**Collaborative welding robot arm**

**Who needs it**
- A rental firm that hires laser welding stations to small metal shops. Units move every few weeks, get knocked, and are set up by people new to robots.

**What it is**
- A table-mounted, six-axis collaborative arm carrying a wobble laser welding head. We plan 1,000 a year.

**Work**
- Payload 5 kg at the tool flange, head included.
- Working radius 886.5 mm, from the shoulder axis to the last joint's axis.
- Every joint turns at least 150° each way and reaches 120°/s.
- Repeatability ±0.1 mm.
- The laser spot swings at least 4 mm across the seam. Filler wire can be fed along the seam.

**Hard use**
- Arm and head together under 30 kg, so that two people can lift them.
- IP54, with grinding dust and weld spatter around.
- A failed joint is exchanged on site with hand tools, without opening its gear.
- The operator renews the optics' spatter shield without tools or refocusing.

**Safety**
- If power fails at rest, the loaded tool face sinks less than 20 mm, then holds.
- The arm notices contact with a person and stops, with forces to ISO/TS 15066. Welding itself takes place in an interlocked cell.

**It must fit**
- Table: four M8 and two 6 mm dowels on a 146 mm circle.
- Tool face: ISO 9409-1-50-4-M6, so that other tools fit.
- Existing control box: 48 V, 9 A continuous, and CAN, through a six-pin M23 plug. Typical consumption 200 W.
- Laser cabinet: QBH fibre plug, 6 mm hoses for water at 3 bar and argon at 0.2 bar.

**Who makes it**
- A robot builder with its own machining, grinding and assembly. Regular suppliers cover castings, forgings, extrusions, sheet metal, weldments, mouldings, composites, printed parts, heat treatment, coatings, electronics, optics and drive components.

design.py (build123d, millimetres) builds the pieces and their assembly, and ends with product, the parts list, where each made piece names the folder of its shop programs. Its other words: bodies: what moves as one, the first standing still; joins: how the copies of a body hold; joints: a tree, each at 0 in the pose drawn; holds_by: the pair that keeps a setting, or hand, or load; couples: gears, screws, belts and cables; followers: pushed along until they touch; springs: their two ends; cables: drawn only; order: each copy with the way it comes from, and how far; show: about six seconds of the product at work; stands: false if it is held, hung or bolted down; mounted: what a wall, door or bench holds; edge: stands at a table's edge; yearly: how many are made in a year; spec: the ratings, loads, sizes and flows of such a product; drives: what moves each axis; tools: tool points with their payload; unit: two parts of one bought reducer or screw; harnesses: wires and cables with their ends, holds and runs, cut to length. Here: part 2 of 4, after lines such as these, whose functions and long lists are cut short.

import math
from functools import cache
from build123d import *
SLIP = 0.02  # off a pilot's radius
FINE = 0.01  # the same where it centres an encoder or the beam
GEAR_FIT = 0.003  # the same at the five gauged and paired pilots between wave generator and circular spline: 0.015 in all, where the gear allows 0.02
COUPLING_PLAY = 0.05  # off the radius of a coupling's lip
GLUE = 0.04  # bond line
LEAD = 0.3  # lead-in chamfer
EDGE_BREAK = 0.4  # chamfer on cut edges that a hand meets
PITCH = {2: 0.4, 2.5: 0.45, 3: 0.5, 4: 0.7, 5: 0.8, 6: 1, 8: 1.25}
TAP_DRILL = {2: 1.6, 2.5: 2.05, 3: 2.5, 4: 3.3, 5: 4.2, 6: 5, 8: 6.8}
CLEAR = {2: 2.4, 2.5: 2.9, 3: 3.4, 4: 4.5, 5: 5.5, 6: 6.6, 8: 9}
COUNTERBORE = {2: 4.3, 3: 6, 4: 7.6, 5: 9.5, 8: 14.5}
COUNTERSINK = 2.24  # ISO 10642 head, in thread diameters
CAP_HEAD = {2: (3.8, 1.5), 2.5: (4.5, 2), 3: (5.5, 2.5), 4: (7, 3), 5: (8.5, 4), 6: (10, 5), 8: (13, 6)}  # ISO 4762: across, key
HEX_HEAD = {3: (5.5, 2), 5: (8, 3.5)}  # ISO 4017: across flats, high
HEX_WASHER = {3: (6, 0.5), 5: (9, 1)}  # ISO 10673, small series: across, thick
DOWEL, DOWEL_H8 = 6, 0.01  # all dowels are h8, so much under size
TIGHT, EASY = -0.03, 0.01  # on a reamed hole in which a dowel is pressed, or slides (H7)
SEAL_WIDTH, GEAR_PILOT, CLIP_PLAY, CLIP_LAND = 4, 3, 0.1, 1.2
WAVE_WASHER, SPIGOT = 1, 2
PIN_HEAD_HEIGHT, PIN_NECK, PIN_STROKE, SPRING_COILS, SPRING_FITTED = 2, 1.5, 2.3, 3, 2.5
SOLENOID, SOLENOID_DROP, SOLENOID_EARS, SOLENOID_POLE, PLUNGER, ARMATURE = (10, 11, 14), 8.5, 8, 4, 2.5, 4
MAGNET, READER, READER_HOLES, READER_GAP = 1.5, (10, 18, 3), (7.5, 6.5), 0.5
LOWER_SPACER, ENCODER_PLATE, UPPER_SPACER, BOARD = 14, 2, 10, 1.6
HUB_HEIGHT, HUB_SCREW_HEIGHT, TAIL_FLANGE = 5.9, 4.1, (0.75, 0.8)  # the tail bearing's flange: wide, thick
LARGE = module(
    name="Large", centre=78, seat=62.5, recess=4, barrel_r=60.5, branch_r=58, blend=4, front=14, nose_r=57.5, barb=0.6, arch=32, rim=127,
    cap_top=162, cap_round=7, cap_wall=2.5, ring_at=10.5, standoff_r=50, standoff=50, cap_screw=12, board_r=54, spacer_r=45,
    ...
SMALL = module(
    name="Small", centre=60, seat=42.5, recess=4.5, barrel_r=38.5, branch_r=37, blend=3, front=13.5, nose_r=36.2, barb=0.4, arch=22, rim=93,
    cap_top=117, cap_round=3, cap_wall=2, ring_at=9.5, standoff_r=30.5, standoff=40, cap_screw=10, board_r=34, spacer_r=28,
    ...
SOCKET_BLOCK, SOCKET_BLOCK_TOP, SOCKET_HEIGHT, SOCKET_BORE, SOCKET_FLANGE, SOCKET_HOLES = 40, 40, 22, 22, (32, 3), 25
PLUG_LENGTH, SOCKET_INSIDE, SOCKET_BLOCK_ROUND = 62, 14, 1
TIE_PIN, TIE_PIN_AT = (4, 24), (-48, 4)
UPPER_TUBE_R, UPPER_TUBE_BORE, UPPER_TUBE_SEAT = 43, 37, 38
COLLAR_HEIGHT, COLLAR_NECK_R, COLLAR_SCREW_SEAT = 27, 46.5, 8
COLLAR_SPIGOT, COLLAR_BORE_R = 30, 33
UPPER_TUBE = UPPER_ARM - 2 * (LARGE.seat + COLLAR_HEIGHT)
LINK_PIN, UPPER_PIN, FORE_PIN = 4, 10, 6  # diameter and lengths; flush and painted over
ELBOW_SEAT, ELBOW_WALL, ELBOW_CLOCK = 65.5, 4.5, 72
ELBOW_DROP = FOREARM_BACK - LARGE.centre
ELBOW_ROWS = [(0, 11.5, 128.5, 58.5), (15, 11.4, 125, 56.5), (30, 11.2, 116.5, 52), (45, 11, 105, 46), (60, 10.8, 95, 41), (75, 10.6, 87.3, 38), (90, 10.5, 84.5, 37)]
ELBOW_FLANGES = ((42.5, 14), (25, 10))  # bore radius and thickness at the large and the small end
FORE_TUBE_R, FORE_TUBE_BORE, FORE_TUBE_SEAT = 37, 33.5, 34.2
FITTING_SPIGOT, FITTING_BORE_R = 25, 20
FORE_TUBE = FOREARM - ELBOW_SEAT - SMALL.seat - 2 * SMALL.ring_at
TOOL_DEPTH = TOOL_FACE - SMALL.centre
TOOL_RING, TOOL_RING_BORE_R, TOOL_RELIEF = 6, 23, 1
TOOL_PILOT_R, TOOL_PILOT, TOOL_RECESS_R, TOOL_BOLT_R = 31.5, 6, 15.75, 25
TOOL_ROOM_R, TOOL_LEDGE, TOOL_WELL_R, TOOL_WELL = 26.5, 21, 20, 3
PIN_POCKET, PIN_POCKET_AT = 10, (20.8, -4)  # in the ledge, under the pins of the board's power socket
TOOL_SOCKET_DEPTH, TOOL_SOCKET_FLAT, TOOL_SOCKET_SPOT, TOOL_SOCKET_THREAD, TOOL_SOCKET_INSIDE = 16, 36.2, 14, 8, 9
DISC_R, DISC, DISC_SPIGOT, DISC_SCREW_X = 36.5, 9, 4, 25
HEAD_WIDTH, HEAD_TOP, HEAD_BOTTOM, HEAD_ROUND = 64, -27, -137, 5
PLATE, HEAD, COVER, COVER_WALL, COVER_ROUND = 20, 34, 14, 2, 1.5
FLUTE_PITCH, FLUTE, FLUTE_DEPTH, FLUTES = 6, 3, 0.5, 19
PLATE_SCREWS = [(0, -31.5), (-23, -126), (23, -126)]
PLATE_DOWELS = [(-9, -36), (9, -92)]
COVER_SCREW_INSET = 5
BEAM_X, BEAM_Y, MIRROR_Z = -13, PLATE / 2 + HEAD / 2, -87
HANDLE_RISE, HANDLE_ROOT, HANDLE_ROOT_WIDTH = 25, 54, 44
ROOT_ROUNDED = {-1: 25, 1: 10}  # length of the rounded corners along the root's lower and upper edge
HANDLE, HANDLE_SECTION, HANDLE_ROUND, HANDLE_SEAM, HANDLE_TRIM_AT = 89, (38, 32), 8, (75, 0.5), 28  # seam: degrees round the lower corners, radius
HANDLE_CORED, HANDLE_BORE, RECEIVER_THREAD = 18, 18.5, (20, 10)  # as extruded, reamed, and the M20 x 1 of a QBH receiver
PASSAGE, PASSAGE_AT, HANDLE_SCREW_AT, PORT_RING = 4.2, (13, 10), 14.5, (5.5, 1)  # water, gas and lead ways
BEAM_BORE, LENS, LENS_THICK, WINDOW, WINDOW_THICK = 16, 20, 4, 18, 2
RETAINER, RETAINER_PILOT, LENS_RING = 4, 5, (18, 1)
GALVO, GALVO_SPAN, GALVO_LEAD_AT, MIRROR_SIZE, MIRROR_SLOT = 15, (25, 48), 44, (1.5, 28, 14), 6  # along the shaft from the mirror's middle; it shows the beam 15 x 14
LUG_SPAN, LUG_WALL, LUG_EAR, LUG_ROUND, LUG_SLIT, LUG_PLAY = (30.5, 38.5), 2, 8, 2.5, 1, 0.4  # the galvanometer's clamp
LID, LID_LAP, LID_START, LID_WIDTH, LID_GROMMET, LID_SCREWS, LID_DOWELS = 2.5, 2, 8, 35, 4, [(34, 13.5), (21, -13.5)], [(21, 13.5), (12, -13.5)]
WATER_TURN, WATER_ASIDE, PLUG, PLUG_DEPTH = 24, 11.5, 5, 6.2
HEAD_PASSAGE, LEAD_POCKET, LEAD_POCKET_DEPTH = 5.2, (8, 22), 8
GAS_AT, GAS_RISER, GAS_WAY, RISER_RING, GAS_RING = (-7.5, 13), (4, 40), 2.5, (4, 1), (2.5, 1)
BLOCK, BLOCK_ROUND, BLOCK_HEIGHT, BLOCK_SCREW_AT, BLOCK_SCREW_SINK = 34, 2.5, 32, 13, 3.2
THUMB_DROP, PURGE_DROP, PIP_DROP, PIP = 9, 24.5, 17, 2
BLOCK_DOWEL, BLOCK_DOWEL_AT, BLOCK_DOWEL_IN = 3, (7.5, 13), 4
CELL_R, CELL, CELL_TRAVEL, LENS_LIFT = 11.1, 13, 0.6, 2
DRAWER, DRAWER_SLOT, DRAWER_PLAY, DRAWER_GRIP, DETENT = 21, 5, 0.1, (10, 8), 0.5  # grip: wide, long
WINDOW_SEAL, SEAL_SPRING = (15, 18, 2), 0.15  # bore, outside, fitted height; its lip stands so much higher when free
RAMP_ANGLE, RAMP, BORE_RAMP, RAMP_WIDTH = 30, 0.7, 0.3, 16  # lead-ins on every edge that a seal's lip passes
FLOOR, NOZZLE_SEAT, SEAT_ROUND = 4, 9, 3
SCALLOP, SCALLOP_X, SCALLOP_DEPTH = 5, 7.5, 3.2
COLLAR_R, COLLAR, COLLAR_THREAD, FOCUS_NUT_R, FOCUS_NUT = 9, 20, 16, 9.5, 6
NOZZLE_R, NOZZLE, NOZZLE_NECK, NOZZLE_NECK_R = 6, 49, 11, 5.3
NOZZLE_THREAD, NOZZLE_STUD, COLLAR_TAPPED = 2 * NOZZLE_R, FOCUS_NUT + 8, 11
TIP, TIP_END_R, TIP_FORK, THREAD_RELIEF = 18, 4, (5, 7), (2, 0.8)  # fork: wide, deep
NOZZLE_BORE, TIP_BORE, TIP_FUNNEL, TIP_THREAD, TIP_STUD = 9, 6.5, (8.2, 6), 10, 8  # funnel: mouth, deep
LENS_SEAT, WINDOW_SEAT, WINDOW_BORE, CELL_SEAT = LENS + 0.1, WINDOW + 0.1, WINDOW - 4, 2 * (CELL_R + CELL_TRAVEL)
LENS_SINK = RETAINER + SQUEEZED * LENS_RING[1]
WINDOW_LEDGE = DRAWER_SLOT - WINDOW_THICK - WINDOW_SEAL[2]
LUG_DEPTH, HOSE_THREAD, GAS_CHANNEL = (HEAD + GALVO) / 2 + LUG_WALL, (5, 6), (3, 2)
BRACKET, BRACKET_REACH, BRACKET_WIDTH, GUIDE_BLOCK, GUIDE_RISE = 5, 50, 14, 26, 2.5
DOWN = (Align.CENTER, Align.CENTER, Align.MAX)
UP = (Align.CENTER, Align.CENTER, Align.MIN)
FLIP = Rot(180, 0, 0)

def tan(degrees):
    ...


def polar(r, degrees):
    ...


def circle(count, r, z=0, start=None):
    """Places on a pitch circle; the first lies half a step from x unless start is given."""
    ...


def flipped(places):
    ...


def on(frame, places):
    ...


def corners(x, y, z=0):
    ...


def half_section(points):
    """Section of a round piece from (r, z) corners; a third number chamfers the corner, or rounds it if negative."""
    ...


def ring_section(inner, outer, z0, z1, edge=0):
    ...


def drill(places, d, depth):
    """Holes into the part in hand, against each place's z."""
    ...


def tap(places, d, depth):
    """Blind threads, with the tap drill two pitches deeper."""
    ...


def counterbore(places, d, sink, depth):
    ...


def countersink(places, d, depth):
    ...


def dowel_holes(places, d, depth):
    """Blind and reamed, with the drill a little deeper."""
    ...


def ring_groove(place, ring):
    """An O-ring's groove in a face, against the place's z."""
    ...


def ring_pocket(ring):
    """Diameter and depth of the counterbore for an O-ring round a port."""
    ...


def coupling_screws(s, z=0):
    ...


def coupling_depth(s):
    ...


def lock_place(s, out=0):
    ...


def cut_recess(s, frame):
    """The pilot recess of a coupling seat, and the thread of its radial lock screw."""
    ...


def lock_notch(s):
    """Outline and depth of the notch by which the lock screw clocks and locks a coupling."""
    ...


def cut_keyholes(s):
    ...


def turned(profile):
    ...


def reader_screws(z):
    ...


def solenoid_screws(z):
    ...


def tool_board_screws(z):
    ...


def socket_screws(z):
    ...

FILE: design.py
# ================================================================ links
def link_tube_section(outer, bore, seat, spigot, length):
    return half_section([(seat, 0, 0.5), (outer, 0, LEAD), (outer, length, LEAD), (seat, length, 0.5), (seat, length - spigot), (bore, length - spigot), (bore, spigot), (seat, spigot)])


def link_pins(r, z, clock=0):
    """Two cross pins clock each end piece in its tube, and back up the bond."""
    return [place * Rot(0, 90, 0) for place in circle(2, r, z, 90 + clock)]


UPPER_PINS = link_pins(UPPER_TUBE_R, COLLAR_SPIGOT / 2) + link_pins(UPPER_TUBE_R, UPPER_TUBE - COLLAR_SPIGOT / 2)
COLLAR_PINS = link_pins(UPPER_TUBE_SEAT, COLLAR_HEIGHT + COLLAR_SPIGOT / 2)
FORE_PINS = link_pins(FORE_TUBE_R, FITTING_SPIGOT / 2) + link_pins(FORE_TUBE_R, FORE_TUBE - FITTING_SPIGOT / 2, -ELBOW_CLOCK)
FITTING_PINS = link_pins(FORE_TUBE_SEAT, SMALL.ring_at + FITTING_SPIGOT / 2)


def upper_tube_section():
    return link_tube_section(UPPER_TUBE_R, UPPER_TUBE_BORE, UPPER_TUBE_SEAT, COLLAR_SPIGOT + 1, UPPER_TUBE)


def make_upper_tube():
    with BuildPart() as part:
        revolve(upper_tube_section(), Axis.Z)
        drill(UPPER_PINS, LINK_PIN + TIGHT, UPPER_PIN)
    return part.part


def collar_section():
    s, spigot, end = LARGE, UPPER_TUBE_SEAT - GLUE, COLLAR_HEIGHT + COLLAR_SPIGOT
    return half_section([(COLLAR_BORE_R, 0, 1), (s.lip_r - COUPLING_PLAY, 0, 0.5), (s.lip_r - COUPLING_PLAY, s.recess + 0.1), (s.branch_r, s.recess + 0.1, EDGE_BREAK), (s.branch_r, 13, -7),
                         (COLLAR_NECK_R, COLLAR_HEIGHT - 3, -3), (COLLAR_NECK_R, COLLAR_HEIGHT, 0.8), (spigot, COLLAR_HEIGHT), (spigot, end, 1), (COLLAR_BORE_R, end, 1)])


def collar_screws(z):
    """Four pairs: every third thread of the branch stays empty."""
    return [place for k, place in enumerate(coupling_screws(LARGE, z)) if k % 3 != 1]


def make_upper_collar():
    with BuildPart() as part:
        revolve(collar_section(), Axis.Z)
        counterbore(collar_screws(COLLAR_HEIGHT), LARGE.coupling[2], COLLAR_HEIGHT - COLLAR_SCREW_SEAT, COLLAR_HEIGHT)
        extrude(*lock_notch(LARGE), mode=Mode.SUBTRACT)
        drill(COLLAR_PINS, LINK_PIN + EASY, UPPER_PIN)
    return part.part


ELBOW_END = Plane((ELBOW_SEAT, 0, -ELBOW_DROP), x_dir=(0, 0, 1), z_dir=(1, 0, 0)).location * Rot(0, 0, ELBOW_CLOCK)


@cache
def elbow_body(wall=0):
    """The bend from the J3 output to the forearm; with a wall, the room inside it."""
    with BuildPart() as body:
        for angle, near, far, half in ELBOW_ROWS:
            with BuildSketch(Plane(Pos(ELBOW_SEAT + SMALL.recess, 0, LARGE.recess) * Rot(0, -angle, 0) * Pos(-(near + far) / 2, 0))):
                add(scale(Circle(1, mode=Mode.PRIVATE), ((far - near) / 2 - wall, half - wall, 1), mode=Mode.PRIVATE))
        loft()
    return body.part


@cache
def elbow_core(reach=8):
    """The room between the two flanges, with their bores running reach past the seats."""
    (large_r, large), (small_r, small) = ELBOW_FLANGES
    with BuildPart() as core:
        add(elbow_body(ELBOW_WALL))
        split(bisect_by=Plane.XY.offset(-large), keep=Keep.BOTTOM)
        split(bisect_by=Plane(ELBOW_END).offset(-small), keep=Keep.BOTTOM)
        with Locations((0, 0, reach)):
            Cylinder(large_r, reach + large + 4, align=DOWN)
        with Locations(ELBOW_END * Pos(0, 0, reach)):
            Cylinder(small_r, reach + small + 4, align=DOWN)
    return core.part


def make_elbow():
    with BuildPart() as part:
        add(elbow_body())
        add(elbow_core(), mode=Mode.SUBTRACT)
        for s, frame in ((LARGE, Location()), (SMALL, ELBOW_END)):
            cut_recess(s, frame)
            tap(on(frame, coupling_screws(s)), s.coupling[2], coupling_depth(s))
    return part.part


def forearm_tube_section():
    return link_tube_section(FORE_TUBE_R, FORE_TUBE_BORE, FORE_TUBE_SEAT, FITTING_SPIGOT, FORE_TUBE)


def make_forearm_tube():
    with BuildPart() as part:
        revolve(forearm_tube_section(), Axis.Z)
        drill(FORE_PINS, LINK_PIN + TIGHT, FORE_PIN)
    return part.part


def forearm_fitting_section():
    s, spigot, end = SMALL, FORE_TUBE_SEAT - GLUE, SMALL.ring_at + FITTING_SPIGOT
    return half_section([(FITTING_BORE_R, 0, 1), (s.lip_r - COUPLING_PLAY, 0, 0.5), (s.lip_r - COUPLING_PLAY, s.lip), (s.neck_r, s.lip), (s.neck_r, s.ring_at), (spigot, s.ring_at), (spigot, end, 0.5),
                         (spigot - 3, end, 0.5), (spigot - 3, s.ring_at + 6, -2), (FITTING_BORE_R, s.ring_at + 6, 1)])


def make_forearm_fitting():
    with BuildPart() as part:
        revolve(forearm_fitting_section(), Axis.Z)
        cut_keyholes(SMALL)
        drill(FITTING_PINS, LINK_PIN + EASY, FORE_PIN)
    return part.part


# ================================================================ tool flange; z = 0 is the J6 output face
TOOL_SOCKET = Pos(0, TOOL_SOCKET_FLAT, -TOOL_SOCKET_DEPTH) * Rot(-90, 0, 0)
HEAD_ON_FLANGE = Pos(0, 0, -TOOL_DEPTH) * Rot(0, 0, 90)
TOOL_DOWEL = Pos(0, TOOL_BOLT_R, 0)


def tool_ring_screws(z):
    return circle(*SMALL.coupling[:2], z, 0)


def tool_ring_section():
    s = SMALL
    return half_section([(TOOL_RING_BORE_R, -TOOL_RING - 1.5, LEAD), (TOOL_ROOM_R - SLIP, -TOOL_RING - 1.5, LEAD), (TOOL_ROOM_R - SLIP, -TOOL_RING), (s.branch_r, -TOOL_RING, LEAD),
                         (s.branch_r, s.recess, LEAD), (s.lip_r, s.recess, LEAD), (s.lip_r, 0), (TOOL_RING_BORE_R, 0, LEAD)])


def make_tool_ring():
    with BuildPart() as part:
        revolve(tool_ring_section(), Axis.Z)
        drill(coupling_screws(SMALL), SMALL.coupling[2], TOOL_RING)
        countersink(tool_ring_screws(0), 2.5, TOOL_RING)
        drill([lock_place(SMALL)], SMALL.lock[1], 3)
    return part.part


def tool_flange_section():
    r, pilot, step = SMALL.branch_r, TOOL_PILOT_R - 0.01, TOOL_PILOT - TOOL_DEPTH
    return half_section([(0, step), (TOOL_RECESS_R, step), (TOOL_RECESS_R, -TOOL_DEPTH, 0.5), (pilot, -TOOL_DEPTH, 0.5), (pilot, step), (r, step, 1), (r, -TOOL_RING, LEAD),
                         (TOOL_ROOM_R, -TOOL_RING, LEAD), (TOOL_ROOM_R, -TOOL_LEDGE), (TOOL_WELL_R, -TOOL_LEDGE), (TOOL_WELL_R, -TOOL_LEDGE - TOOL_WELL), (0, -TOOL_LEDGE - TOOL_WELL)])


def make_tool_flange():
    with BuildPart() as part:
        revolve(tool_flange_section(), Axis.Z)
        tap(tool_ring_screws(-TOOL_RING), 2.5, 7)
        drill(coupling_screws(SMALL, -TOOL_RING), CLEAR[SMALL.coupling[2]], TOOL_RELIEF)
        tap(tool_board_screws(-TOOL_LEDGE), 2, 4.2)
        drill([Pos(*PIN_POCKET_AT, -TOOL_LEDGE)], PIN_POCKET, TOOL_WELL)
        tap(on(HEAD_ON_FLANGE, flipped(circle(4, TOOL_BOLT_R))), 6, 8.5)
        dowel_holes([HEAD_ON_FLANGE * TOOL_DOWEL * FLIP], DOWEL + EASY, DOWEL + 1)
        drill([TOOL_SOCKET * Pos(0, 0, 2)], TOOL_SOCKET_SPOT, 2)
        drill([TOOL_SOCKET], TOOL_SOCKET_THREAD, TOOL_SOCKET_FLAT - TOOL_ROOM_R + 1)
    return part.part


# ================================================================ laser head
MIRROR = Pos(BEAM_X, BEAM_Y, MIRROR_Z)
BEAM_IN = MIRROR * Rot(0, HANDLE_RISE - 90, 0)  # z up the handle, x toward its upper edge
ROOT = BEAM_IN * Pos(0, 0, HANDLE_ROOT)
HEAD_FOOT = Pos(BEAM_X, BEAM_Y, HEAD_BOTTOM)
HEAD_BACK = PLATE / 2 + HEAD
HEAD_MIDDLE = (HEAD_TOP + HEAD_BOTTOM) / 2
GAS_TURN = (-GAS_AT[0] - PASSAGE_AT[0] * math.sin(math.radians(HANDLE_RISE))) / math.cos(math.radians(HANDLE_RISE))
MIRROR_TILT = (HANDLE_RISE - 90) / 2
WAYS = {name: Pos(i * PASSAGE_AT[0], j * PASSAGE_AT[1]) for name, i, j in (("water in", -1, -1), ("water out", 1, -1), ("gas", -1, 1), ("lead", 1, 1))}
PORTS = [ROOT * WAYS[name] for name in ("water in", "water out", "gas")]


def facing_front(x, y, z):
    return Pos(x, y, z) * Rot(90, 0, 0)


def facing_back(x, y, z):
    return Pos(x, y, z) * Rot(-90, 0, 0)


def disc_screws(z):
    return circle(2, DISC_SCREW_X, z, 0)


def adapter_disc_section():
    spigot = TOOL_RECESS_R - SLIP
    return half_section([(0, -DISC), (DISC_R, -DISC, 0.5), (DISC_R, 0, 0.5), (spigot, 0), (spigot, DISC_SPIGOT, 0.5), (0, DISC_SPIGOT)])


def make_adapter_disc():
    with BuildPart() as part:
        revolve(adapter_disc_section(), Axis.Z)
        drill(circle(4, TOOL_BOLT_R), CLEAR[6], DISC)
        dowel_holes([TOOL_DOWEL], DOWEL + TIGHT, DOWEL)
        countersink(disc_screws(0), 5, DISC)
    return part.part


def plate_dowels():
    return [facing_back(x, PLATE / 2, z) for x, z in PLATE_DOWELS]


def flute_heights():
    return [-DISC - FLUTE_PITCH * (k + 1) for k in range(FLUTES)]


def make_adapter_plate():
    with BuildPart() as part:
        with Locations((0, 0, -DISC)):
            Box(HEAD_WIDTH, PLATE, -DISC - HEAD_BOTTOM, align=DOWN)
        fillet(part.edges().filter_by(Axis.Y).group_by(Axis.Z)[0], HEAD_ROUND)
        with Locations(*[(0, -PLATE / 2, z) for z in flute_heights()]):
            Box(HEAD_WIDTH, 2 * FLUTE_DEPTH, FLUTE, mode=Mode.SUBTRACT)
        with Locations(*[(side * HEAD_WIDTH / 2, 0, z) for z in flute_heights() for side in (-1, 1)]):
            Box(2 * FLUTE_DEPTH, PLATE, FLUTE, mode=Mode.SUBTRACT)
        counterbore([facing_front(x, -PLATE / 2, z) for x, z in PLATE_SCREWS], 5, 6, PLATE)
        tap(disc_screws(-DISC), 5, 12.5)
        dowel_holes(plate_dowels(), DOWEL + TIGHT, DOWEL)
    return part.part


def head_outline(y, inset=0):
    with BuildSketch(Plane.XZ.offset(-y)) as outline:
        with Locations((0, HEAD_MIDDLE)):
            RectangleRounded(HEAD_WIDTH - 2 * inset, HEAD_TOP - HEAD_BOTTOM - 2 * inset, HEAD_ROUND - inset)
    return outline.sketch


def cover_screws(y):
    x, z = HEAD_WIDTH / 2 - COVER_SCREW_INSET, (HEAD_TOP - HEAD_BOTTOM) / 2 - 4 * COVER_SCREW_INSET
    return [facing_back(i * x, y, HEAD_MIDDLE + j * z) for i in (-1, 1) for j in (-1, 1)]


# The galvanometer's shaft lies in the mirror's face and in the plane of handle and nozzle. So the spot swings along y, across the seam: 5 mm for 1 degree each way.
GALVO_SEAT = facing_back(BEAM_X, HEAD_BACK, MIRROR_Z) * Rot(0, 0, 90 + MIRROR_TILT)  # on the head's back, x along that shaft
GALVO_SHAFT = Pos(0, 0, -HEAD / 2) * Rot(0, 90, 0)
CLAMP_SCREW, GALVO_LEAD = Pos(sum(LUG_SPAN) / 2, -(GALVO + LUG_EAR) / 2, LID), Pos(GALVO_LEAD_AT, 0, LID)
GAS_PORT = Pos(*GAS_AT)
WATER_PLUG = BEAM_IN * Pos(-HANDLE_ROOT_WIDTH / 2, -WATER_ASIDE, WATER_TURN) * Rot(0, -90, 0)


def handle_screws(z):
    return circle(2, HANDLE_SCREW_AT, z, 0)


def block_screws(z):
    return corners(BLOCK_SCREW_AT, BLOCK_SCREW_AT, z)


def block_dowels(z):
    return [Pos(side * BLOCK_DOWEL_AT[0], side * BLOCK_DOWEL_AT[1], z) for side in (-1, 1)]


def galvanometer_screws(z):
    return [Pos(x, y, z) for x, y in LID_SCREWS]


def galvanometer_dowels(z):
    return [Pos(x, y, z) for x, y in LID_DOWELS]


def head_passages():
    """Place, diameter and depth: water in and out, gas and control lead, the water's cross way, and the gas's way down."""
    ends = {"water in": WATER_TURN - 3, "water out": WATER_TURN - 3, "gas": GAS_TURN, "lead": 5}
    return [*((ROOT * WAYS[name], HEAD_PASSAGE, HANDLE_ROOT - end) for name, end in ends.items()),
            (WATER_PLUG, TAP_DRILL[PLUG], HANDLE_ROOT_WIDTH / 2 + PASSAGE_AT[0]), (HEAD_FOOT * GAS_PORT * FLIP, *GAS_RISER)]


def lead_pocket():
    with BuildSketch(Plane(BEAM_IN * facing_back(PASSAGE_AT[0] + 1.5, HEAD / 2, -1) * FLIP)) as pocket:
        SlotOverall(LEAD_POCKET[1], LEAD_POCKET[0], rotation=90)
    return pocket.sketch


def strip(x0, x1, y0, y1, corner, lap=0):
    """A rectangle with round corners, grown by lap all round."""
    with BuildSketch(mode=Mode.PRIVATE) as outline:
        with Locations(((x0 + x1) / 2, (y0 + y1) / 2)):
            RectangleRounded(x1 - x0 + 2 * lap, y1 - y0 + 2 * lap, corner + lap)
    return outline.sketch


def lug_outline(lap=0):
    return strip(*LUG_SPAN, -GALVO / 2 - LUG_EAR, GALVO / 2 + LUG_WALL, LUG_ROUND, lap)


def scanner_outlines(lap=0):
    """Room for the mirror and for its motor, in the frame of their seat."""
    return [strip(-MIRROR_SIZE[1] / 2 - 1, LUG_SPAN[0], -MIRROR_SLOT / 2, MIRROR_SLOT / 2, LUG_ROUND, lap), strip(*GALVO_SPAN, -GALVO / 2, GALVO / 2, LUG_ROUND - 0.8, lap + 1)]


def galvanometer_pocket():
    rooms = [*scanner_outlines(), lug_outline(LUG_PLAY)]
    with BuildSketch() as pocket:
        add(rooms)
    return pocket.sketch


def make_galvanometer_holder():
    """A slit clamp, in which the motor is turned until the spot is centred, under a dowelled lid that closes the mirror's room."""
    outlines = [*scanner_outlines(LID_LAP), strip(LID_START, LUG_SPAN[1] + LID_LAP, -LID_WIDTH / 2, LID_WIDTH / 2, LUG_ROUND)]
    lug = lug_outline()
    with BuildPart() as part:
        with BuildSketch() as lid:
            add(outlines)
            fillet([v for v in lid.vertices() if round(v.X, 3) in (LID_START, LUG_SPAN[1] + LID_LAP) and abs(v.Y) < LID_WIDTH / 3], 3.2)
        extrude(amount=LID)
        extrude(lug, -LUG_DEPTH)
        drill([GALVO_SHAFT * Pos(0, 0, LUG_SPAN[1])], GALVO, LUG_SPAN[1] - LUG_SPAN[0])
        with Locations(Pos(0, 0, -LID - HEAD / 2) * CLAMP_SCREW):
            Box(GALVO, GALVO, LUG_SLIT, mode=Mode.SUBTRACT)
        drill([CLAMP_SCREW], CLEAR[3], LID + HEAD / 2)
        drill([CLAMP_SCREW], 3, LID + LUG_DEPTH)
        drill(galvanometer_screws(LID), CLEAR[2.5], LID)
        drill(galvanometer_dowels(LID), BLOCK_DOWEL + EASY, LID)
        drill([GALVO_LEAD], LID_GROMMET, LID)
    return part.part


def root_corners(side):
    """What is milled off the root's lower or upper corners, to match the handle."""
    with BuildSketch(Plane(ROOT)) as waste:
        with Locations((side * HANDLE_ROOT_WIDTH / 2, 0)):
            Rectangle(2 * HANDLE_ROUND, HEAD)
        Rectangle(HANDLE_ROOT_WIDTH, HEAD, mode=Mode.INTERSECT)
        RectangleRounded(HANDLE_ROOT_WIDTH, HEAD, HANDLE_ROUND, mode=Mode.SUBTRACT)
    return waste.sketch


def root_edge():
    """What is chamfered off the rim of the handle's seat."""
    with BuildPart() as waste:
        with Locations(ROOT):
            Box(HANDLE_ROOT_WIDTH + 2, HEAD + 2, 2 * EDGE_BREAK, align=DOWN)
        with BuildSketch(Plane(ROOT).offset(-2 * EDGE_BREAK)):
            RectangleRounded(HANDLE_ROOT_WIDTH + 2 * EDGE_BREAK, HEAD + 2 * EDGE_BREAK, HANDLE_ROUND + EDGE_BREAK)
        extrude(amount=2 * EDGE_BREAK, taper=45, mode=Mode.SUBTRACT)
    return waste.part


def make_head_body():
    with BuildPart() as part:
        extrude(head_outline(HEAD_BACK), HEAD)
        with Locations(BEAM_IN):
            Box(HANDLE_ROOT_WIDTH, HEAD, HANDLE_ROOT, align=UP)
        fillet([e for e in part.edges().filter_by(Axis.Y) if abs(e.center().X + HEAD_WIDTH / 2) < 0.01 and abs(e.center().Z - MIRROR_Z) < 40], 7)
        chamfer(part.faces().filter_by(Plane.XZ).edges(), EDGE_BREAK)
        for side, length in ROOT_ROUNDED.items():
            extrude(root_corners(side), length, -Plane(ROOT).z_dir, mode=Mode.SUBTRACT)
        add(root_edge(), mode=Mode.SUBTRACT)
        drill([ROOT], BEAM_BORE, HANDLE_ROOT)
        drill([ROOT], LENS_SEAT, LENS_SINK + LENS_THICK)
        drill([HEAD_FOOT * FLIP], BEAM_BORE, MIRROR_Z - HEAD_BOTTOM)
        extrude(GALVO_SEAT * galvanometer_pocket(), -LUG_DEPTH - LUG_PLAY, mode=Mode.SUBTRACT)
        tap(on(GALVO_SEAT, galvanometer_screws(0)), 2.5, 6.5)
        dowel_holes(on(GALVO_SEAT, galvanometer_dowels(0)), BLOCK_DOWEL + TIGHT, BLOCK_DOWEL_IN)
        for place, d, depth in head_passages():
            drill([place], d, depth)
            with Locations(place * Pos(0, 0, -depth)):
                Cone(0, d / 2, d / 2 / tan(59), align=DOWN, mode=Mode.SUBTRACT)
        drill([WATER_PLUG], PLUG, PLUG_DEPTH)
        drill(PORTS, *ring_pocket(PORT_RING))
        drill([HEAD_FOOT * GAS_PORT * FLIP], *ring_pocket(RISER_RING))
        dowel_holes(flipped(plate_dowels()), DOWEL + EASY, DOWEL + 0.5)
        dowel_holes(on(HEAD_FOOT, flipped(block_dowels(0))), BLOCK_DOWEL + EASY, BLOCK_DOWEL_IN + 0.5)
        extrude(lead_pocket(), LEAD_POCKET_DEPTH, mode=Mode.SUBTRACT)
        tap(on(ROOT, handle_screws(0)), 4, 12.5)
        tap(on(HEAD_FOOT, flipped(block_screws(0)[:2])), 3, 6)
        tap(on(HEAD_FOOT, flipped(block_screws(0)[2:])), 3, 6 + BLOCK_SCREW_SINK)
        tap([facing_front(x, PLATE / 2, z) for x, z in PLATE_SCREWS], 5, 12.5)
        tap(cover_screws(HEAD_BACK), 3, 6.5)
    return part.part


def make_side_cover():
    with BuildPart() as room:
        extrude(head_outline(HEAD_BACK + COVER - COVER_WALL, COVER_WALL), COVER - COVER_WALL)
        with Locations(*cover_screws(HEAD_BACK)):
            Box(2 * COVER_SCREW_INSET, 2 * COVER_SCREW_INSET, 2 * COVER, mode=Mode.SUBTRACT)
        fillet([e for e in room.edges().filter_by(Axis.Y) if abs(e.center().Z - HEAD_MIDDLE) < (HEAD_TOP - HEAD_BOTTOM) / 2 - 2 * HEAD_ROUND], 3)
    with BuildPart() as part:
        extrude(head_outline(HEAD_BACK + COVER), COVER)
        fillet(part.edges().group_by(Axis.Y)[-1], COVER_ROUND)
        add(room.part, mode=Mode.SUBTRACT)
        counterbore(cover_screws(HEAD_BACK + COVER), 3, 3.5, COVER)
    return part.part


def handle_section():
    """Beam bore, four ways for water, gas and the control lead, two screw holes, and a seam along each lower corner."""
    (width, height), (angle, seam) = HANDLE_SECTION, HANDLE_SEAM
    x, y = polar(HANDLE_ROUND, angle)
    with BuildSketch() as profile:
        RectangleRounded(width, height, HANDLE_ROUND)
        Circle(HANDLE_CORED / 2, mode=Mode.SUBTRACT)
        with Locations(*WAYS.values()):
            Circle(PASSAGE / 2, mode=Mode.SUBTRACT)
        with Locations(*handle_screws(0)):
            Circle(CLEAR[4] / 2, mode=Mode.SUBTRACT)
        with Locations(*corners(width / 2 - HANDLE_ROUND + x, height / 2 - HANDLE_ROUND + y)[:2]):
            Circle(seam, mode=Mode.SUBTRACT)
    return profile.sketch


HANDLE_END = Pos(0, 0, HANDLE)
HOSES = {name: HANDLE_END * WAYS[name] for name in ("water in", "water out", "gas")}
LEAD_WAY = HANDLE_END * WAYS["lead"]
HANDLE_TRIM = Pos(-HANDLE_SECTION[0] / 2, -PASSAGE_AT[1] / 2, HANDLE_TRIM_AT) * Rot(0, -90, 0)


def make_handle():
    """It stands metal to metal on the head. One reamed bore centres both the lens retainer and the fibre's receiver."""
    d, depth = RECEIVER_THREAD
    with BuildPart() as part:
        extrude(handle_section(), HANDLE)
        drill([HANDLE_END], HANDLE_BORE, HANDLE)
        drill([HANDLE_END], d - 1, depth + 2)
        drill([HANDLE_END], d, depth)
        drill([*HOSES.values(), LEAD_WAY], *HOSE_THREAD)
        tap([HANDLE_TRIM], 2, 5.7)
    return part.part


def lens_retainer_section():
    bore, seat, pilot = BEAM_BORE / 2, LENS_SEAT / 2 - FINE, HANDLE_BORE / 2 - FINE
    return half_section([(bore, -RETAINER), (seat, -RETAINER, LEAD), (seat, 0), (pilot, 0), (pilot, RETAINER_PILOT, 0.5), (bore, RETAINER_PILOT)])


def make_lens_retainer():
    """Pilots the handle on the head, and holds the collimating lens down through an O-ring."""
    return turned(lens_retainer_section())


def block_outline():
    with BuildSketch() as outline:
        RectangleRounded(BLOCK, BLOCK, BLOCK_ROUND)
        with Locations(*block_screws(0)):
            Circle(CLEAR[3] / 2, mode=Mode.SUBTRACT)
    return outline.sketch


def block_side(angle, drop, r=BLOCK / 2):
    return Rot(0, 0, angle) * Pos(r, 0, -drop) * Rot(0, 90, 0)


THUMB_SCREWS = [block_side(angle, THUMB_DROP) for angle in (0, -90)]
# Angle, drop and radius of the tip: one opposite each thumb screw, and the drawer's detent
PLUNGERS = [(180, THUMB_DROP, CELL_R), (90, THUMB_DROP, CELL_R), (90, BLOCK_HEIGHT - 2.9, DRAWER / 2 - DETENT)]
PLUNGER_HOLES = [block_side(angle, drop) for angle, drop, _ in PLUNGERS]
PURGE_PLUG, PIP_HOLE = block_side(0, PURGE_DROP), block_side(-90, PIP_DROP)


def drawer_outline(play, beyond, corner):
    """From its stop behind the window to beyond the block's side."""
    with BuildSketch() as outline:
        with Locations((DRAWER / 2, 0)):
            RectangleRounded((DRAWER + BLOCK) / 2 + beyond, DRAWER + 2 * play, corner, align=(Align.MAX, Align.CENTER))
    return outline.sketch


def drawer_slot():
    return Pos(0, 0, -BLOCK_HEIGHT) * drawer_outline(DRAWER_PLAY, 4, 3.2)


def bore_ramp(z):
    """The lead-in round the beam's bore, in a face that looks down."""
    with Locations((0, 0, z)):
        Cone(WINDOW_BORE / 2 + BORE_RAMP / tan(RAMP_ANGLE), WINDOW_BORE / 2, BORE_RAMP, align=UP, mode=Mode.SUBTRACT)


def make_lens_block():
    ceiling, run = DRAWER_SLOT - BLOCK_HEIGHT, RAMP / tan(RAMP_ANGLE)
    with BuildPart() as part:
        extrude(block_outline(), -BLOCK_HEIGHT)
        drill([Pos()], WINDOW_BORE, BLOCK_HEIGHT)
        drill([Pos()], CELL_SEAT, CELL)
        extrude(drawer_slot(), DRAWER_SLOT, mode=Mode.SUBTRACT)
        bore_ramp(ceiling)
        with BuildSketch(Plane.XY.offset(ceiling)):
            with Locations((-BLOCK / 2 - 0.5, 0)):
                SlotCenterToCenter(RAMP_WIDTH, 2 * (run + 0.5), rotation=90)
        extrude(amount=RAMP, taper=90 - RAMP_ANGLE, mode=Mode.SUBTRACT)
        drill([GAS_PORT], GAS_WAY, BLOCK_HEIGHT)
        drill(THUMB_SCREWS + PLUNGER_HOLES, 4, BLOCK / 4)
        drill([PURGE_PLUG], 3, BLOCK / 2)
        drill([PIP_HOLE], PIP, PIP)
        dowel_holes(block_dowels(0) + flipped(block_dowels(-BLOCK_HEIGHT)), BLOCK_DOWEL + TIGHT, BLOCK_DOWEL_IN)
    return part.part


def lens_cell_section():
    seat, ledge, top = LENS_SEAT / 2, LENS_LIFT + LENS_THICK, CELL - 0.1
    return half_section([(seat, 0, LEAD), (CELL_R, 0, LEAD), (CELL_R, top, LEAD), (BEAM_BORE / 2, top), (BEAM_BORE / 2, ledge), (seat, ledge)])


def make_lens_cell():
    return turned(lens_cell_section())


DETENT_NOTCH, GRIP_AT = (0, DRAWER / 2 - DETENT + 2), (DRAWER_GRIP[0] - BLOCK) / 2 - DRAWER_GRIP[1]


def make_window_holder():
    """A drawer, pulled out by its tongue past a detent. A seal in its bore keeps the window in; its ramps press down the floor's seal."""
    top, wide = DRAWER_SLOT - DRAWER_PLAY, DRAWER_GRIP[0]
    tray = drawer_outline(0, -0.5, 3.2)
    with BuildPart() as part:
        with BuildSketch() as outline:
            add(tray)
            SlotCenterPoint((GRIP_AT / 2, 0), (GRIP_AT, 0), wide)
            fillet([v for v in outline.vertices() if abs(abs(v.Y) - wide / 2) < 0.01 and v.X > GRIP_AT + 1], 2.2)
        extrude(amount=top)
        drill([Pos(0, 0, top)], WINDOW_BORE, top)
        drill([Pos(0, 0, top)], WINDOW_SEAT, top - WINDOW_LEDGE)
        drill([Pos(*DETENT_NOTCH, top)], 4, top)
        drill([Pos(GRIP_AT, 0, top)], wide / 2, top)
        bore_ramp(0)
        with BuildSketch(Plane.XZ):
            Polygon((DRAWER / 2 - RAMP / tan(RAMP_ANGLE), 0), (DRAWER / 2, 0), (DRAWER / 2, RAMP), align=None)
        extrude(amount=DRAWER, both=True, mode=Mode.SUBTRACT)
    return part.part

def make_drawer_floor():
    with BuildPart() as part:
        extrude(block_outline(), -FLOOR)
        drill([Pos()], WINDOW_BORE, FLOOR)
        drill([Pos()], WINDOW_SEAT, WINDOW_SEAL[2])
        drill([GAS_PORT], GAS_WAY, FLOOR)
        drill([GAS_PORT], *ring_pocket(GAS_RING))
        drill(block_dowels(0), BLOCK_DOWEL + EASY, FLOOR)
    return part.part


SCALLOPS = flipped([Pos(side * SCALLOP_X, -BLOCK / 2, -NOZZLE_SEAT) for side in (-1, 1)])


def make_nozzle_seat():
    """Bonded to the drawer's floor, which so closes the gas channel."""
    with BuildPart() as part:
        extrude(block_outline(), -NOZZLE_SEAT)
        with BuildSketch(Plane.YZ) as side:
            Rectangle(BLOCK, NOZZLE_SEAT, align=(Align.CENTER, Align.MAX))
            fillet(side.vertices().group_by(Axis.Y)[0], SEAT_ROUND)
        extrude(amount=BLOCK, both=True, mode=Mode.INTERSECT)
        drill(SCALLOPS, SCALLOP, SCALLOP_DEPTH)
        drill([Pos()], COLLAR_THREAD, NOZZLE_SEAT)
        with BuildSketch():  # leads the gas in under the window
            SlotCenterPoint((GAS_AT[0] / 2, GAS_AT[1] / 2), GAS_AT, GAS_CHANNEL[0])
        extrude(amount=-GAS_CHANNEL[1], mode=Mode.SUBTRACT)
        dowel_holes(block_dowels(0), BLOCK_DOWEL + EASY, BLOCK_DOWEL_IN + 0.5)
        drill(flipped(block_screws(-NOZZLE_SEAT)[2:]), COUNTERBORE[3], BLOCK_SCREW_SINK)
    return part.part


GUIDE_HOLES = [Pos(x - BRACKET_REACH, 0, GUIDE_RISE) for x in (7, 19)]
GUIDE_CLAMP = GUIDE_HOLES[0] * facing_front(0, -BRACKET_WIDTH / 2, -(BRACKET + GUIDE_RISE) / 2)


def make_wire_bracket():
    """Its thicker end takes the guide of a filler wire feeder."""
    with BuildPart() as part:
        with BuildSketch() as outline:
            with Locations((-BLOCK_SCREW_AT - 0.5, 0)):
                Rectangle(7, BLOCK)
            with Locations((-BLOCK_SCREW_AT, 0)):
                Rectangle(BRACKET_REACH - BLOCK_SCREW_AT, BRACKET_WIDTH, align=(Align.MAX, Align.CENTER))
            fillet(outline.vertices(), 3.2)
        extrude(Pos(0, 0, GUIDE_RISE) * outline.sketch, -BRACKET - GUIDE_RISE)
        with Locations((GUIDE_BLOCK - BRACKET_REACH, 0, 0)):
            Box(BRACKET_REACH, 2 * BLOCK, GUIDE_RISE, align=(Align.MIN, Align.CENTER, Align.MIN), mode=Mode.SUBTRACT)
        drill(block_screws(0)[:2], CLEAR[3], BRACKET)
        drill(GUIDE_HOLES, CLEAR[5], BRACKET + GUIDE_RISE)
        drill([GUIDE_CLAMP], 3, BRACKET_WIDTH / 2)
    return part.part


def thread_relief(r):
    width, depth = THREAD_RELIEF
    return [(r - depth, 0), (r - depth, width), (r, width)]


def nozzle_collar_section():
    stud, bore = COLLAR_THREAD / 2, NOZZLE_THREAD / 2
    return half_section([(bore, -COLLAR), (COLLAR_R, -COLLAR, LEAD), (COLLAR_R, 0), *thread_relief(stud),
                         (stud, NOZZLE_SEAT - 2, 0.6), (bore - 0.5, NOZZLE_SEAT - 2), (bore - 0.5, COLLAR_TAPPED - COLLAR), (bore, COLLAR_TAPPED - COLLAR)])


def make_nozzle_collar():
    return turned(nozzle_collar_section())


def focus_nut_section():
    return half_section([(NOZZLE_THREAD / 2, 0), (FOCUS_NUT_R, 0, 0.5), (FOCUS_NUT_R, FOCUS_NUT, 0.5), (NOZZLE_THREAD / 2, FOCUS_NUT)])


def make_focus_nut():
    """Knurled; locks the nozzle tube once its tip has been screwed to the focus."""
    return turned(focus_nut_section())


def nozzle_tube_section():
    bore = NOZZLE_BORE / 2
    return half_section([(TIP_THREAD / 2, -NOZZLE), (NOZZLE_R, -NOZZLE), (NOZZLE_R, -NOZZLE_NECK), (NOZZLE_NECK_R, -NOZZLE_NECK), (NOZZLE_NECK_R, 0), (NOZZLE_R, 0),
                         (NOZZLE_R, NOZZLE_STUD, 0.6), (bore, NOZZLE_STUD), (bore, TIP_STUD + 2 - NOZZLE), (TIP_THREAD / 2, TIP_STUD + 2 - NOZZLE)])


def make_nozzle_tube():
    return turned(nozzle_tube_section())


def nozzle_tip_section():
    stud, bore, (mouth, funnel) = TIP_THREAD / 2, TIP_BORE / 2, TIP_FUNNEL
    return half_section([(bore, -TIP), (TIP_END_R, -TIP), (NOZZLE_R, -7), (NOZZLE_R, 0), *thread_relief(stud), (stud, TIP_STUD, 0.6), (mouth / 2, TIP_STUD), (bore, TIP_STUD - funnel)])


def make_nozzle_tip():
    wide, deep = TIP_FORK
    with BuildPart() as part:
        revolve(nozzle_tip_section(), Axis.Z)
        with BuildSketch(Plane.YZ):  # the fork rides along the seam, and the spot swings between its prongs
            with Locations((0, -TIP)):
                SlotOverall(2 * deep, wide, rotation=90)
        extrude(amount=NOZZLE_R, both=True, mode=Mode.SUBTRACT)
    return part.part


# ================================================================ bought parts
def thread(d, start, end, male=False, pitch=None):
    return {"male": male, "d": d, "pitch": pitch or PITCH[d], "from": list(start), "to": list(end)}


def tapped(places, d, depth):
    return [thread(d, place.position, (place * Pos(0, 0, -depth)).position) for place in places]


# All screws and the shaft nuts are set with thread locker, the passage plugs with thread sealant.
SCREWS = {  # standard, thread, length
    **{f"{s.name} lock screw": s.lock for s in (LARGE, SMALL)},
    **{f"{s.name} {kind} screw": ("ISO4762", *getattr(s, f"{kind}_screws")[2:]) for s in (LARGE, SMALL) for kind in ("output", "gear", "cam", "rear")},
    **{f"{s.name} cap screw": ("ISO4762", 3, s.cap_screw) for s in (LARGE, SMALL)},
    "Tube screw": ("ISO10642", 2, 8), "Reader screw": ("ISO7045", 2, 5), "Solenoid screw": ("ISO7045", 2, 3), "Hub screw": ("ISO4026", 2, 3),
    "Board screw": ("ISO7045", 2.5, 5), "Collar screw": ("ISO4762", 5, 16),
    "Base cover screw": ("ISO4762", 3, 8), "Socket screw": ("ISO4762", 3, 8),
    "Tool ring screw": ("ISO10642", 2.5, 12), "Tool board screw": ("ISO7045", 2, 5), "Adapter bolt": ("ISO4762", 6, 16), "Disc screw": ("ISO10642", 5, 20),
    "Plate screw": ("ISO4762", 5, 25), "Side cover screw": ("ISO4762", 3, 16), "Handle screw": ("ISO4762", 4, 100), "Galvanometer screw": ("ISO4762", 2.5, 8),
    "Block screw": ("ISO4762", 3, 50), "Bracket screw": ("ISO4762", 3, 55), "Passage plug": ("ISO4026", 3, 4), "Fibre lock screw": ("ISO4026", 4, 5),
    "Water plug": ("ISO4762", PLUG, 5), "Guide screw": ("ISO4026", 3, 4), "Handle trim screw": ("ISO7045", 2, 5), "Clamp screw": ("ISO4762", 3, 25),
}
BRIGHT_SCREWS = ("Tube screw", "Board screw", "Socket screw", "Tool ring screw", "Adapter bolt", "Plate screw", "Side cover screw", "Block screw", "Bracket screw", "Passage plug",
                 "Guide screw", "Handle trim screw")


@cache
def screw(standard, d, length):
    r, tip = d / 2, min(0.12 * d, 0.6)
    shank = [(0, -length), (r, -length, tip)]
    head, key = CAP_HEAD[d]
    profile, top, key, deep = {
        "ISO4762": (shank + [(r, 0), (head / 2, 0), (head / 2, d, 0.1 * d), (0, d)], d, key, 0.55 * d),
        "ISO10642": (shank + [(r, r - COUNTERSINK * r), (COUNTERSINK * r, 0), (0, 0)], 0, 0.6 * d, 0.44 * d),
        "ISO4026": (shank + [(r, 0), (0, 0)], 0, d / 2, d / 2),
        "ISO7045": (shank + [(r, 0), (d, 0), (d, 0.8 * d, -0.45 * d), (0, 0.8 * d)], 0.8 * d, None, 0.45 * d),
    }[standard]
    with BuildPart() as part:
        revolve(half_section(profile), Axis.Z)
        with BuildSketch(Plane.XY.offset(top)):
            if standard == "ISO7045":
                Rectangle(d, d / 5)
                Rectangle(d / 5, d)
            else:
                RegularPolygon(key / 2, 6, major_radius=False)
        extrude(amount=-deep, mode=Mode.SUBTRACT)
    return part.part


def coupling_screw(s):
    """ISO 10644: a hexagon screw with its washer captive; the origin is under the washer."""
    _, _, d, length = s.coupling
    (across, thick), (flats, high) = HEX_WASHER[d], HEX_HEAD[d]
    with BuildPart() as part:
        revolve(half_section([(0, thick - length), (d / 2, thick - length, 0.12 * d), (d / 2, 0), (across / 2, 0), (across / 2, thick), (0, thick)]), Axis.Z)
        with BuildSketch(Plane.XY.offset(thick)):
            RegularPolygon(flats / 2, 6, major_radius=False)
        extrude(amount=high)
    return part.part


DOWELS = {"Adapter dowel": (DOWEL, 2 * DOWEL), "Block dowel": (BLOCK_DOWEL, 2 * BLOCK_DOWEL_IN), "Seat dowel": (BLOCK_DOWEL, 2 * BLOCK_DOWEL_IN + FLOOR),
          "Upper link pin": (LINK_PIN, UPPER_PIN), "Forearm pin": (LINK_PIN, FORE_PIN), "Tie pin": TIE_PIN}
O_RINGS = {**{f"{s.name} {where} ring": getattr(s, f"{where}_ring") for s in (LARGE, SMALL) for where in ("spline", "brim")},
           "Port ring": PORT_RING, "Lens ring": LENS_RING, "Riser ring": RISER_RING, "Gas ring": GAS_RING}


def dowel(d, length):  # ISO 2338, h8
    r = (d - DOWEL_H8) / 2
    return turned(half_section([(0, 0), (r, 0, d / 10), (r, length, d / 10), (0, length)]))


STUD = 6


def standoff(d, length):
    """Hexagon spacer with a stud below and a thread above."""
    with BuildPart() as part:
        with BuildSketch():
            RegularPolygon(CAP_HEAD[d][0] / 2, 6, major_radius=False, rotation=30)
        extrude(amount=length)
        Cylinder(d / 2, STUD, align=DOWN)
        drill([Pos(0, 0, length)], d, STUD + 1)
    return part.part


def ball_bearing(size, ring):
    bore, outer, width = size
    parting = bore / 2 + max(0.16 * (outer - bore), 0.07 * bore)
    balls = lambda r: [(r, 0), (r, 0.25 * width), (r + 0.25 * width, width / 2), (r, 0.75 * width), (r, width)]
    return turned(half_section(balls(parting) + [(bore / 2, width), (bore / 2, 0)] if ring == "inner" else balls(parting + 0.04) + [(outer / 2, width, LEAD), (outer / 2, 0, LEAD)]))


def tail_bearing_outer(s):
    (_, outer, width), (wide, thick) = s.tail_bearing, TAIL_FLANGE
    with BuildPart() as part:
        add(ball_bearing(s.tail_bearing, "outer"))
        revolve(ring_section(outer / 2 - LEAD, outer / 2 + wide, width - thick, width), Axis.Z)
    return part.part


def snap_ring(s, inner):
    thick, wide, _ = s.clip
    with BuildPart() as part:
        revolve(ring_section(inner, inner + wide, 0, thick), Axis.Z, 340)
    return part.part


def output_bearing(s, ring):
    middle, ridge = (s.outer_front + s.brim_front) / 2, s.bearing_width / 8
    with BuildPart() as part:
        if ring == "inner":
            race, bore, back, step = s.race_r - 0.05, s.flex_r + 1, s.brim_front - 1, s.spline_back + GEAR_PILOT + 0.5
            revolve(half_section([(bore, s.spline_back), (s.spline_r, s.spline_back, LEAD), (s.spline_r, step), (race, step),
                                  (race, middle - ridge), (race + ridge, middle), (race, middle + ridge), (race, back), (bore, back)]), Axis.Z)
            drill(flipped(circle(*s.output_screws[:2], s.spline_back, 0)), s.output_screws[2], 9)
        else:
            race = s.race_r + 0.05
            revolve(half_section([(race, s.outer_front), (s.gear_r - GEAR_FIT, s.outer_front, LEAD), (s.gear_r - GEAR_FIT, s.brim_front, LEAD), (race, s.brim_front),
                                  (race, middle + ridge), (race + ridge, middle), (race, middle - ridge)]), Axis.Z)
            drill(circle(*s.gear_screws[:2], s.brim_front), CLEAR[s.gear_screws[2]], s.bearing_width)
            ring_groove(Pos(0, 0, s.brim_front), s.brim_ring)
    return part.part


def circular_spline(s):
    with BuildPart() as part:
        revolve(ring_section(s.flex_r + 0.2, s.spline_r, s.flange, s.spline_back, LEAD), Axis.Z)
        drill(circle(*s.output_screws[:2], s.spline_back, 0), CLEAR[s.output_screws[2]], s.spline)
        for face in (Pos(0, 0, s.flange) * FLIP, Pos(0, 0, s.spline_back)):
            ring_groove(face, s.spline_ring)
    return part.part


def flexspline(s):
    inner, boss, rim = s.flex_r - 0.5, s.race_r + 1, s.gear_r - GEAR_FIT
    with BuildPart() as part:
        revolve(half_section([(inner, s.flange + 0.5), (s.flex_r, s.flange + 0.5), (s.flex_r, s.brim_back - 1), (boss, s.brim_back - 1), (boss, s.brim_front), (rim, s.brim_front),
                              (rim, s.brim_back), (boss, s.brim_back), (boss, s.brim_back - 0.5), (inner, s.brim_back - 0.5)]), Axis.Z)
        drill(circle(*s.gear_screws[:2], s.brim_back), CLEAR[s.gear_screws[2]], s.brim)
    return part.part


def wave_generator(s):
    count, r, d, _ = s.cam_screws
    bore, well, outer, web = s.nose_seal[0] / 2, r + d + 0.5, s.flex_r - 0.6, s.cam_back - s.cam_web
    with BuildPart() as part:
        revolve(half_section([(bore, web), (well, web), (well, s.flange + 0.7), (outer, s.flange + 0.7, LEAD), (outer, s.cam_back, LEAD), (bore, s.cam_back, LEAD)]), Axis.Z)
        drill(circle(count, r, s.cam_back), d + 0.2, s.cam_web)
    return part.part


def stator(s):
    """The lamination stack, with a winding head at its front and a potted one at its back."""
    bore, stack = s.rotor_r + 0.5, s.rotor_at + 1
    return turned(half_section([(bore + 1, s.stator_at, -1.5), (s.stator_r - 1.5, s.stator_at, -1.5), (s.stator_r - 1.5, stack), (s.stator_r - GLUE, stack),
                                (s.stator_r - GLUE, s.stator_back, 0.5), (bore + 1, s.stator_back, -1.5), (bore + 1, stack + s.rotor_length - 2), (bore, stack + s.rotor_length - 2), (bore, stack), (bore + 1, stack)]))


def rotor(s):
    return turned(ring_section(s.rotor_bore, s.rotor_r, s.rotor_at, s.rotor_at + s.rotor_length, 0.2))


def lip_seal(shaft, outer, width=SEAL_WIDTH):
    r0, r1 = shaft / 2, outer / 2 + 0.1
    return turned(half_section([(r0 + 0.6, width), (r1, width, LEAD), (r1, 0), (r1 - 1, 0), (r1 - 1, width - 1), (r0 + 1.4, width - 1), (r0 + 0.8, 0.5), (r0, 0.5), (r0, 1.2)]))


def window_seal():
    """A stiff PTFE cup ring round a steel spring. Its heel is tight in the bore and lies under the face; only the sloped lip stands out."""
    r0, r1, high = WINDOW_SEAL[0] / 2, WINDOW_SEAT / 2 + 0.04, WINDOW_SEAL[2]
    return turned(half_section([(r0, 0), (r1, 0, 0.2), (r1, high - 0.25), (r0 + 0.5, high + SEAL_SPRING), (r0 + 0.3, high + SEAL_SPRING), (r0, high), (r0, high - 0.3),
                                (r1 - 0.5, high - 0.6), (r1 - 0.5, 0.4), (r0, 0.4)]))


def wave_washer(s):
    return turned(ring_section(s.rear_bearing[1] / 2 - 2, s.rear_bearing[1] / 2 - 0.3, 0, WAVE_WASHER))


def clutch_spring(s):
    """As fitted: pressed by up to half of its free cone, where the force still rises."""
    bore, outer, thick, count, fitted = s.clutch
    return turned(half_section([(bore / 2, 0), (outer / 2, fitted - count * thick), (outer / 2, fitted), (bore / 2, count * thick)]))


def o_ring(bore, cord):
    with BuildPart() as part:
        Torus((bore + cord) / 2, cord / 2)
    return part.part


def washer(bore, outer, thick):
    return turned(ring_section(bore / 2, outer / 2, 0, thick))


def encoder_ring(s):
    return turned(ring_section(*s.magnet_r, 0, MAGNET, 0.2))


def tube_grommet(s):
    seat, bore = s.tube_bore + 0.2, s.tube_bore - 0.6
    return turned(half_section([(bore, -6), (seat, -6, LEAD), (seat, 0), (s.tube_r - 0.3, 0), (s.tube_r - 0.3, 1), (bore, 1, -0.8)]))


def bus_bush():
    """In the mouth of J6's tube it grips the four wires, so that they turn with the tool flange."""
    seat, bore, rim = SMALL.tube_bore + 0.2, 1.8, SMALL.tube_r - 0.3
    return turned(half_section([(bore, -6), (seat, -6, LEAD), (seat, 0), (rim, 0), (rim, 1), (bore, 1, -0.8)]))


ARMATURE_LENGTH = SOLENOID[2] - SOLENOID_POLE - PIN_STROKE - 0.7
PUSH_ROD = LOWER_SPACER + ENCODER_PLATE - SOLENOID_DROP + SOLENOID_POLE - SPRING_FITTED - PIN_HEAD_HEIGHT


def solenoid():
    """Box-frame push solenoid, on its two ears."""
    with BuildPart() as part:
        with Locations((0, 0, -SOLENOID_DROP)):
            Box(*SOLENOID, align=UP)
        with BuildSketch():
            SlotCenterToCenter(2 * SOLENOID_EARS, 4.6, rotation=90)
        extrude(amount=1)
        drill(solenoid_screws(1), 2.2, 1)
        drill([Pos(0, 0, -SOLENOID_DROP) * FLIP], PLUNGER + 0.1, SOLENOID_POLE)
        drill([Pos(0, 0, SOLENOID_POLE - SOLENOID_DROP) * FLIP], ARMATURE + 0.1, ARMATURE_LENGTH + PIN_STROKE)
    return part.part


def solenoid_plunger():
    """Push rod and armature."""
    top = PUSH_ROD + ARMATURE_LENGTH
    return turned(half_section([(0, 0), (PLUNGER / 2, 0), (PLUNGER / 2, PUSH_ROD), (ARMATURE / 2, PUSH_ROD), (ARMATURE / 2, top), (0, top)]))


def rod(d, length):
    with BuildPart() as part:
        Cylinder(d / 2, length, align=UP)
    return part.part


def encoder_reader():
    with BuildPart() as part:
        Box(*READER, align=(Align.MIN, Align.CENTER, Align.MIN))
        drill(reader_screws(READER[2]), 2.2, READER[2])
    return part.part


def base_socket():
    with BuildPart() as part:
        with BuildSketch():
            RectangleRounded(SOCKET_FLANGE[0], SOCKET_FLANGE[0], 3)
        extrude(amount=SOCKET_FLANGE[1])
        Cylinder(11.5, 15, align=UP)
        Cylinder(SOCKET_BORE / 2 - 0.5, SOCKET_INSIDE, align=DOWN)
        drill(socket_screws(SOCKET_FLANGE[1]), CLEAR[3], SOCKET_FLANGE[1])
    return part.part


def base_plug():
    with BuildPart() as part:
        revolve(half_section([(11.5, 7), (14.5, 7, 1), (14.5, 20, 1), (12.5, 20), (12.5, 32), (10, 46), (10, 58), (8, PLUG_LENGTH), (0, PLUG_LENGTH), (0, 15), (11.5, 15)]), Axis.Z)
        for z, corner, sides in ((9, 15.3, 12), (48, 13, 6)):
            with BuildSketch(Plane.XY.offset(z)):
                RegularPolygon(corner, sides)
                Circle(corner - 3.2, mode=Mode.SUBTRACT)
            extrude(amount=9)
    return part.part


def tool_socket():
    return turned(half_section([(0, -TOOL_SOCKET_INSIDE), (4, -TOOL_SOCKET_INSIDE), (4, 0), (5.5, 0), (5.5, 2), (4, 2), (4, 6), (0, 6)]))


def socket_cap():
    with BuildPart() as part:
        revolve(half_section([(4, 2), (5.7, 2), (5.7, 1), (7, 1), (7, 8, 1), (0, 8), (0, 6.5), (4, 6.5)]), Axis.Z)
        drill(circle(8, 8.9, 8), 5, 5.5)  # finger flutes
    return part.part


def galvanometer():
    """z runs along the shaft, from the mirror's middle."""
    (front, back), r = GALVO_SPAN, GALVO / 2 - SLIP
    return turned(half_section([(0, front), (r, front, 0.5), (r, back, 0.5), (0, back)]))


def lead_grommet():
    bore, seat = CONTROL_LEAD / 2, LID_GROMMET / 2 + 0.1
    return turned(half_section([(bore, -LID - 1), (seat, -LID - 1, LEAD), (seat, 0), (seat + 1, 0), (seat + 1, 1), (bore, 1, -0.8)]))


def wobble_mirror():
    """On the galvanometer's shaft; its face halves the angle between handle and nozzle."""
    thick, long, wide = MIRROR_SIZE
    with BuildPart() as part:
        Box(wide, thick, long, align=(Align.CENTER, Align.MAX, Align.CENTER))
        with Locations((0, 0, long / 2 - 1)):
            Cylinder(2.2, GALVO_SPAN[0] - long / 2 + 1, align=UP)
    return part.part


def lens():
    """Plano-convex, with a flat land round its crown."""
    with BuildPart() as part:
        with BuildSketch(Plane.XZ):
            with BuildLine():
                Polyline((0, LENS_THICK + 1), (0, 0), (LENS / 2, 0), (LENS / 2, LENS_THICK), (BEAM_BORE / 2, LENS_THICK))
                TangentArc((0, LENS_THICK + 1), (BEAM_BORE / 2, LENS_THICK), tangent=(1, 0))
            make_face()
        revolve(axis=Axis.Z)
    return part.part


SLEEVE, CUFF, CUFF_LAP = 46, 70, 32
FITTING, GLAND, CONTROL_LEAD, GALVO_PLUG = 16, 10, 2.4, (24, HEAD / 2 + 8.5, -19)  # the plug pair, from the mirror's middle
QBH_BORE, QBH_NECK, QBH_RING, QBH_PIN, QBH_PIN_AT, QBH_TURN, FIBRE_PLUG = 16, (10.8, 18), (13, 30), (3, 21), 24, 45, 58  # neck and ring: radius, end
FIBRE_NOSE = HANDLE + LENS_SINK - 49  # the two lenses image the fibre's end on the nozzle's tip
FIBRE_LOCK = Rot(0, 0, 90 + QBH_TURN / 2) * Pos(QBH_RING[0], 0, QBH_PIN_AT) * Rot(0, 90, 0)


def fibre_receiver():
    """QBH: a ground seat and a bayonet. Its two contacts close the laser's interlock loop only while the plug is turned home."""
    (d, depth), (neck, neck_end), (ring, top), (pin, span) = RECEIVER_THREAD, QBH_NECK, QBH_RING, QBH_PIN
    bore, pilot = QBH_BORE / 2 + FINE, HANDLE_BORE / 2 - FINE
    with BuildPart() as part:
        revolve(half_section([(bore, -24), (pilot, -24, 0.5), (pilot, 2 - depth), (d / 2, 2 - depth), (d / 2, 0), (neck, 0), (neck, neck_end), (ring, neck_end), (ring, top, 0.5), (bore, top, 0.5)]), Axis.Z)
        with BuildSketch(Plane.XY.offset(QBH_PIN_AT)):
            with PolarLocations(0, 2):
                SlotArc(Edge.make_circle(span / 2 - 2, start_angle=-5, end_angle=QBH_TURN), 5)
        extrude(amount=pin / 2 + FINE, both=True, mode=Mode.SUBTRACT)
        with Locations(Pos(0, 0, top) * Rot(0, 0, QBH_TURN)):
            Box(span + 1.4, pin + 0.4, top - QBH_PIN_AT + pin / 2 + FINE, align=DOWN, mode=Mode.SUBTRACT)
        drill([FIBRE_LOCK], 4, ring - bore + 1)
    return part.part


def fibre_plug():
    nose, shoulder = QBH_BORE / 2, QBH_RING[1]
    with BuildPart() as part:
        revolve(half_section([(0, -FIBRE_NOSE), (nose, -FIBRE_NOSE, 1), (nose, shoulder), (11.5, shoulder), (11.5, FIBRE_PLUG - 10), (5, FIBRE_PLUG), (0, FIBRE_PLUG)]), Axis.Z)
        with Locations((0, 0, QBH_PIN_AT)):
            Cylinder(QBH_PIN[0] / 2, QBH_PIN[1], rotation=(0, 90, 0))
    return part.part


def hose_fitting():
    return turned(half_section([(1.3, -4), (2.5, -4), (2.5, 0), (4.9, 0), (4.9, FITTING, 0.5), (1.3, FITTING)]))


def lead_gland():
    return turned(half_section([(CONTROL_LEAD / 2, -4), (2.5, -4), (2.5, 0), (4, 0), (4, GLAND, 1), (CONTROL_LEAD / 2, GLAND)]))


def sleeve_cuff():
    """The end of the bundle's sleeve, drawn over the handle."""
    with BuildPart() as part:
        for wall, mode in ((2, Mode.ADD), (-0.4, Mode.SUBTRACT)):
            with BuildSketch() as lap:
                RectangleRounded(HANDLE_SECTION[0] + 2 * wall, HANDLE_SECTION[1] + 2 * wall, HANDLE_ROUND + wall)
            with BuildSketch(Plane.XY.offset(FITTING)) as mouth:
                Circle(SLEEVE / 2 + 0.5 + wall)
            loft(ruled=True, mode=mode)
            extrude(lap.sketch, -CUFF_LAP, mode=mode)
            extrude(mouth.sketch, CUFF - FITTING, mode=mode)
    return part.part


THUMB_REACH = BLOCK / 2 - CELL_R


def thumb_screw():
    return turned(half_section([(0, -THUMB_REACH), (2, -THUMB_REACH, 0.5), (2, 1), (3, 1), (3, 3), (4.5, 3, 0.5), (4.5, 8, 0.5), (0, 8)]))
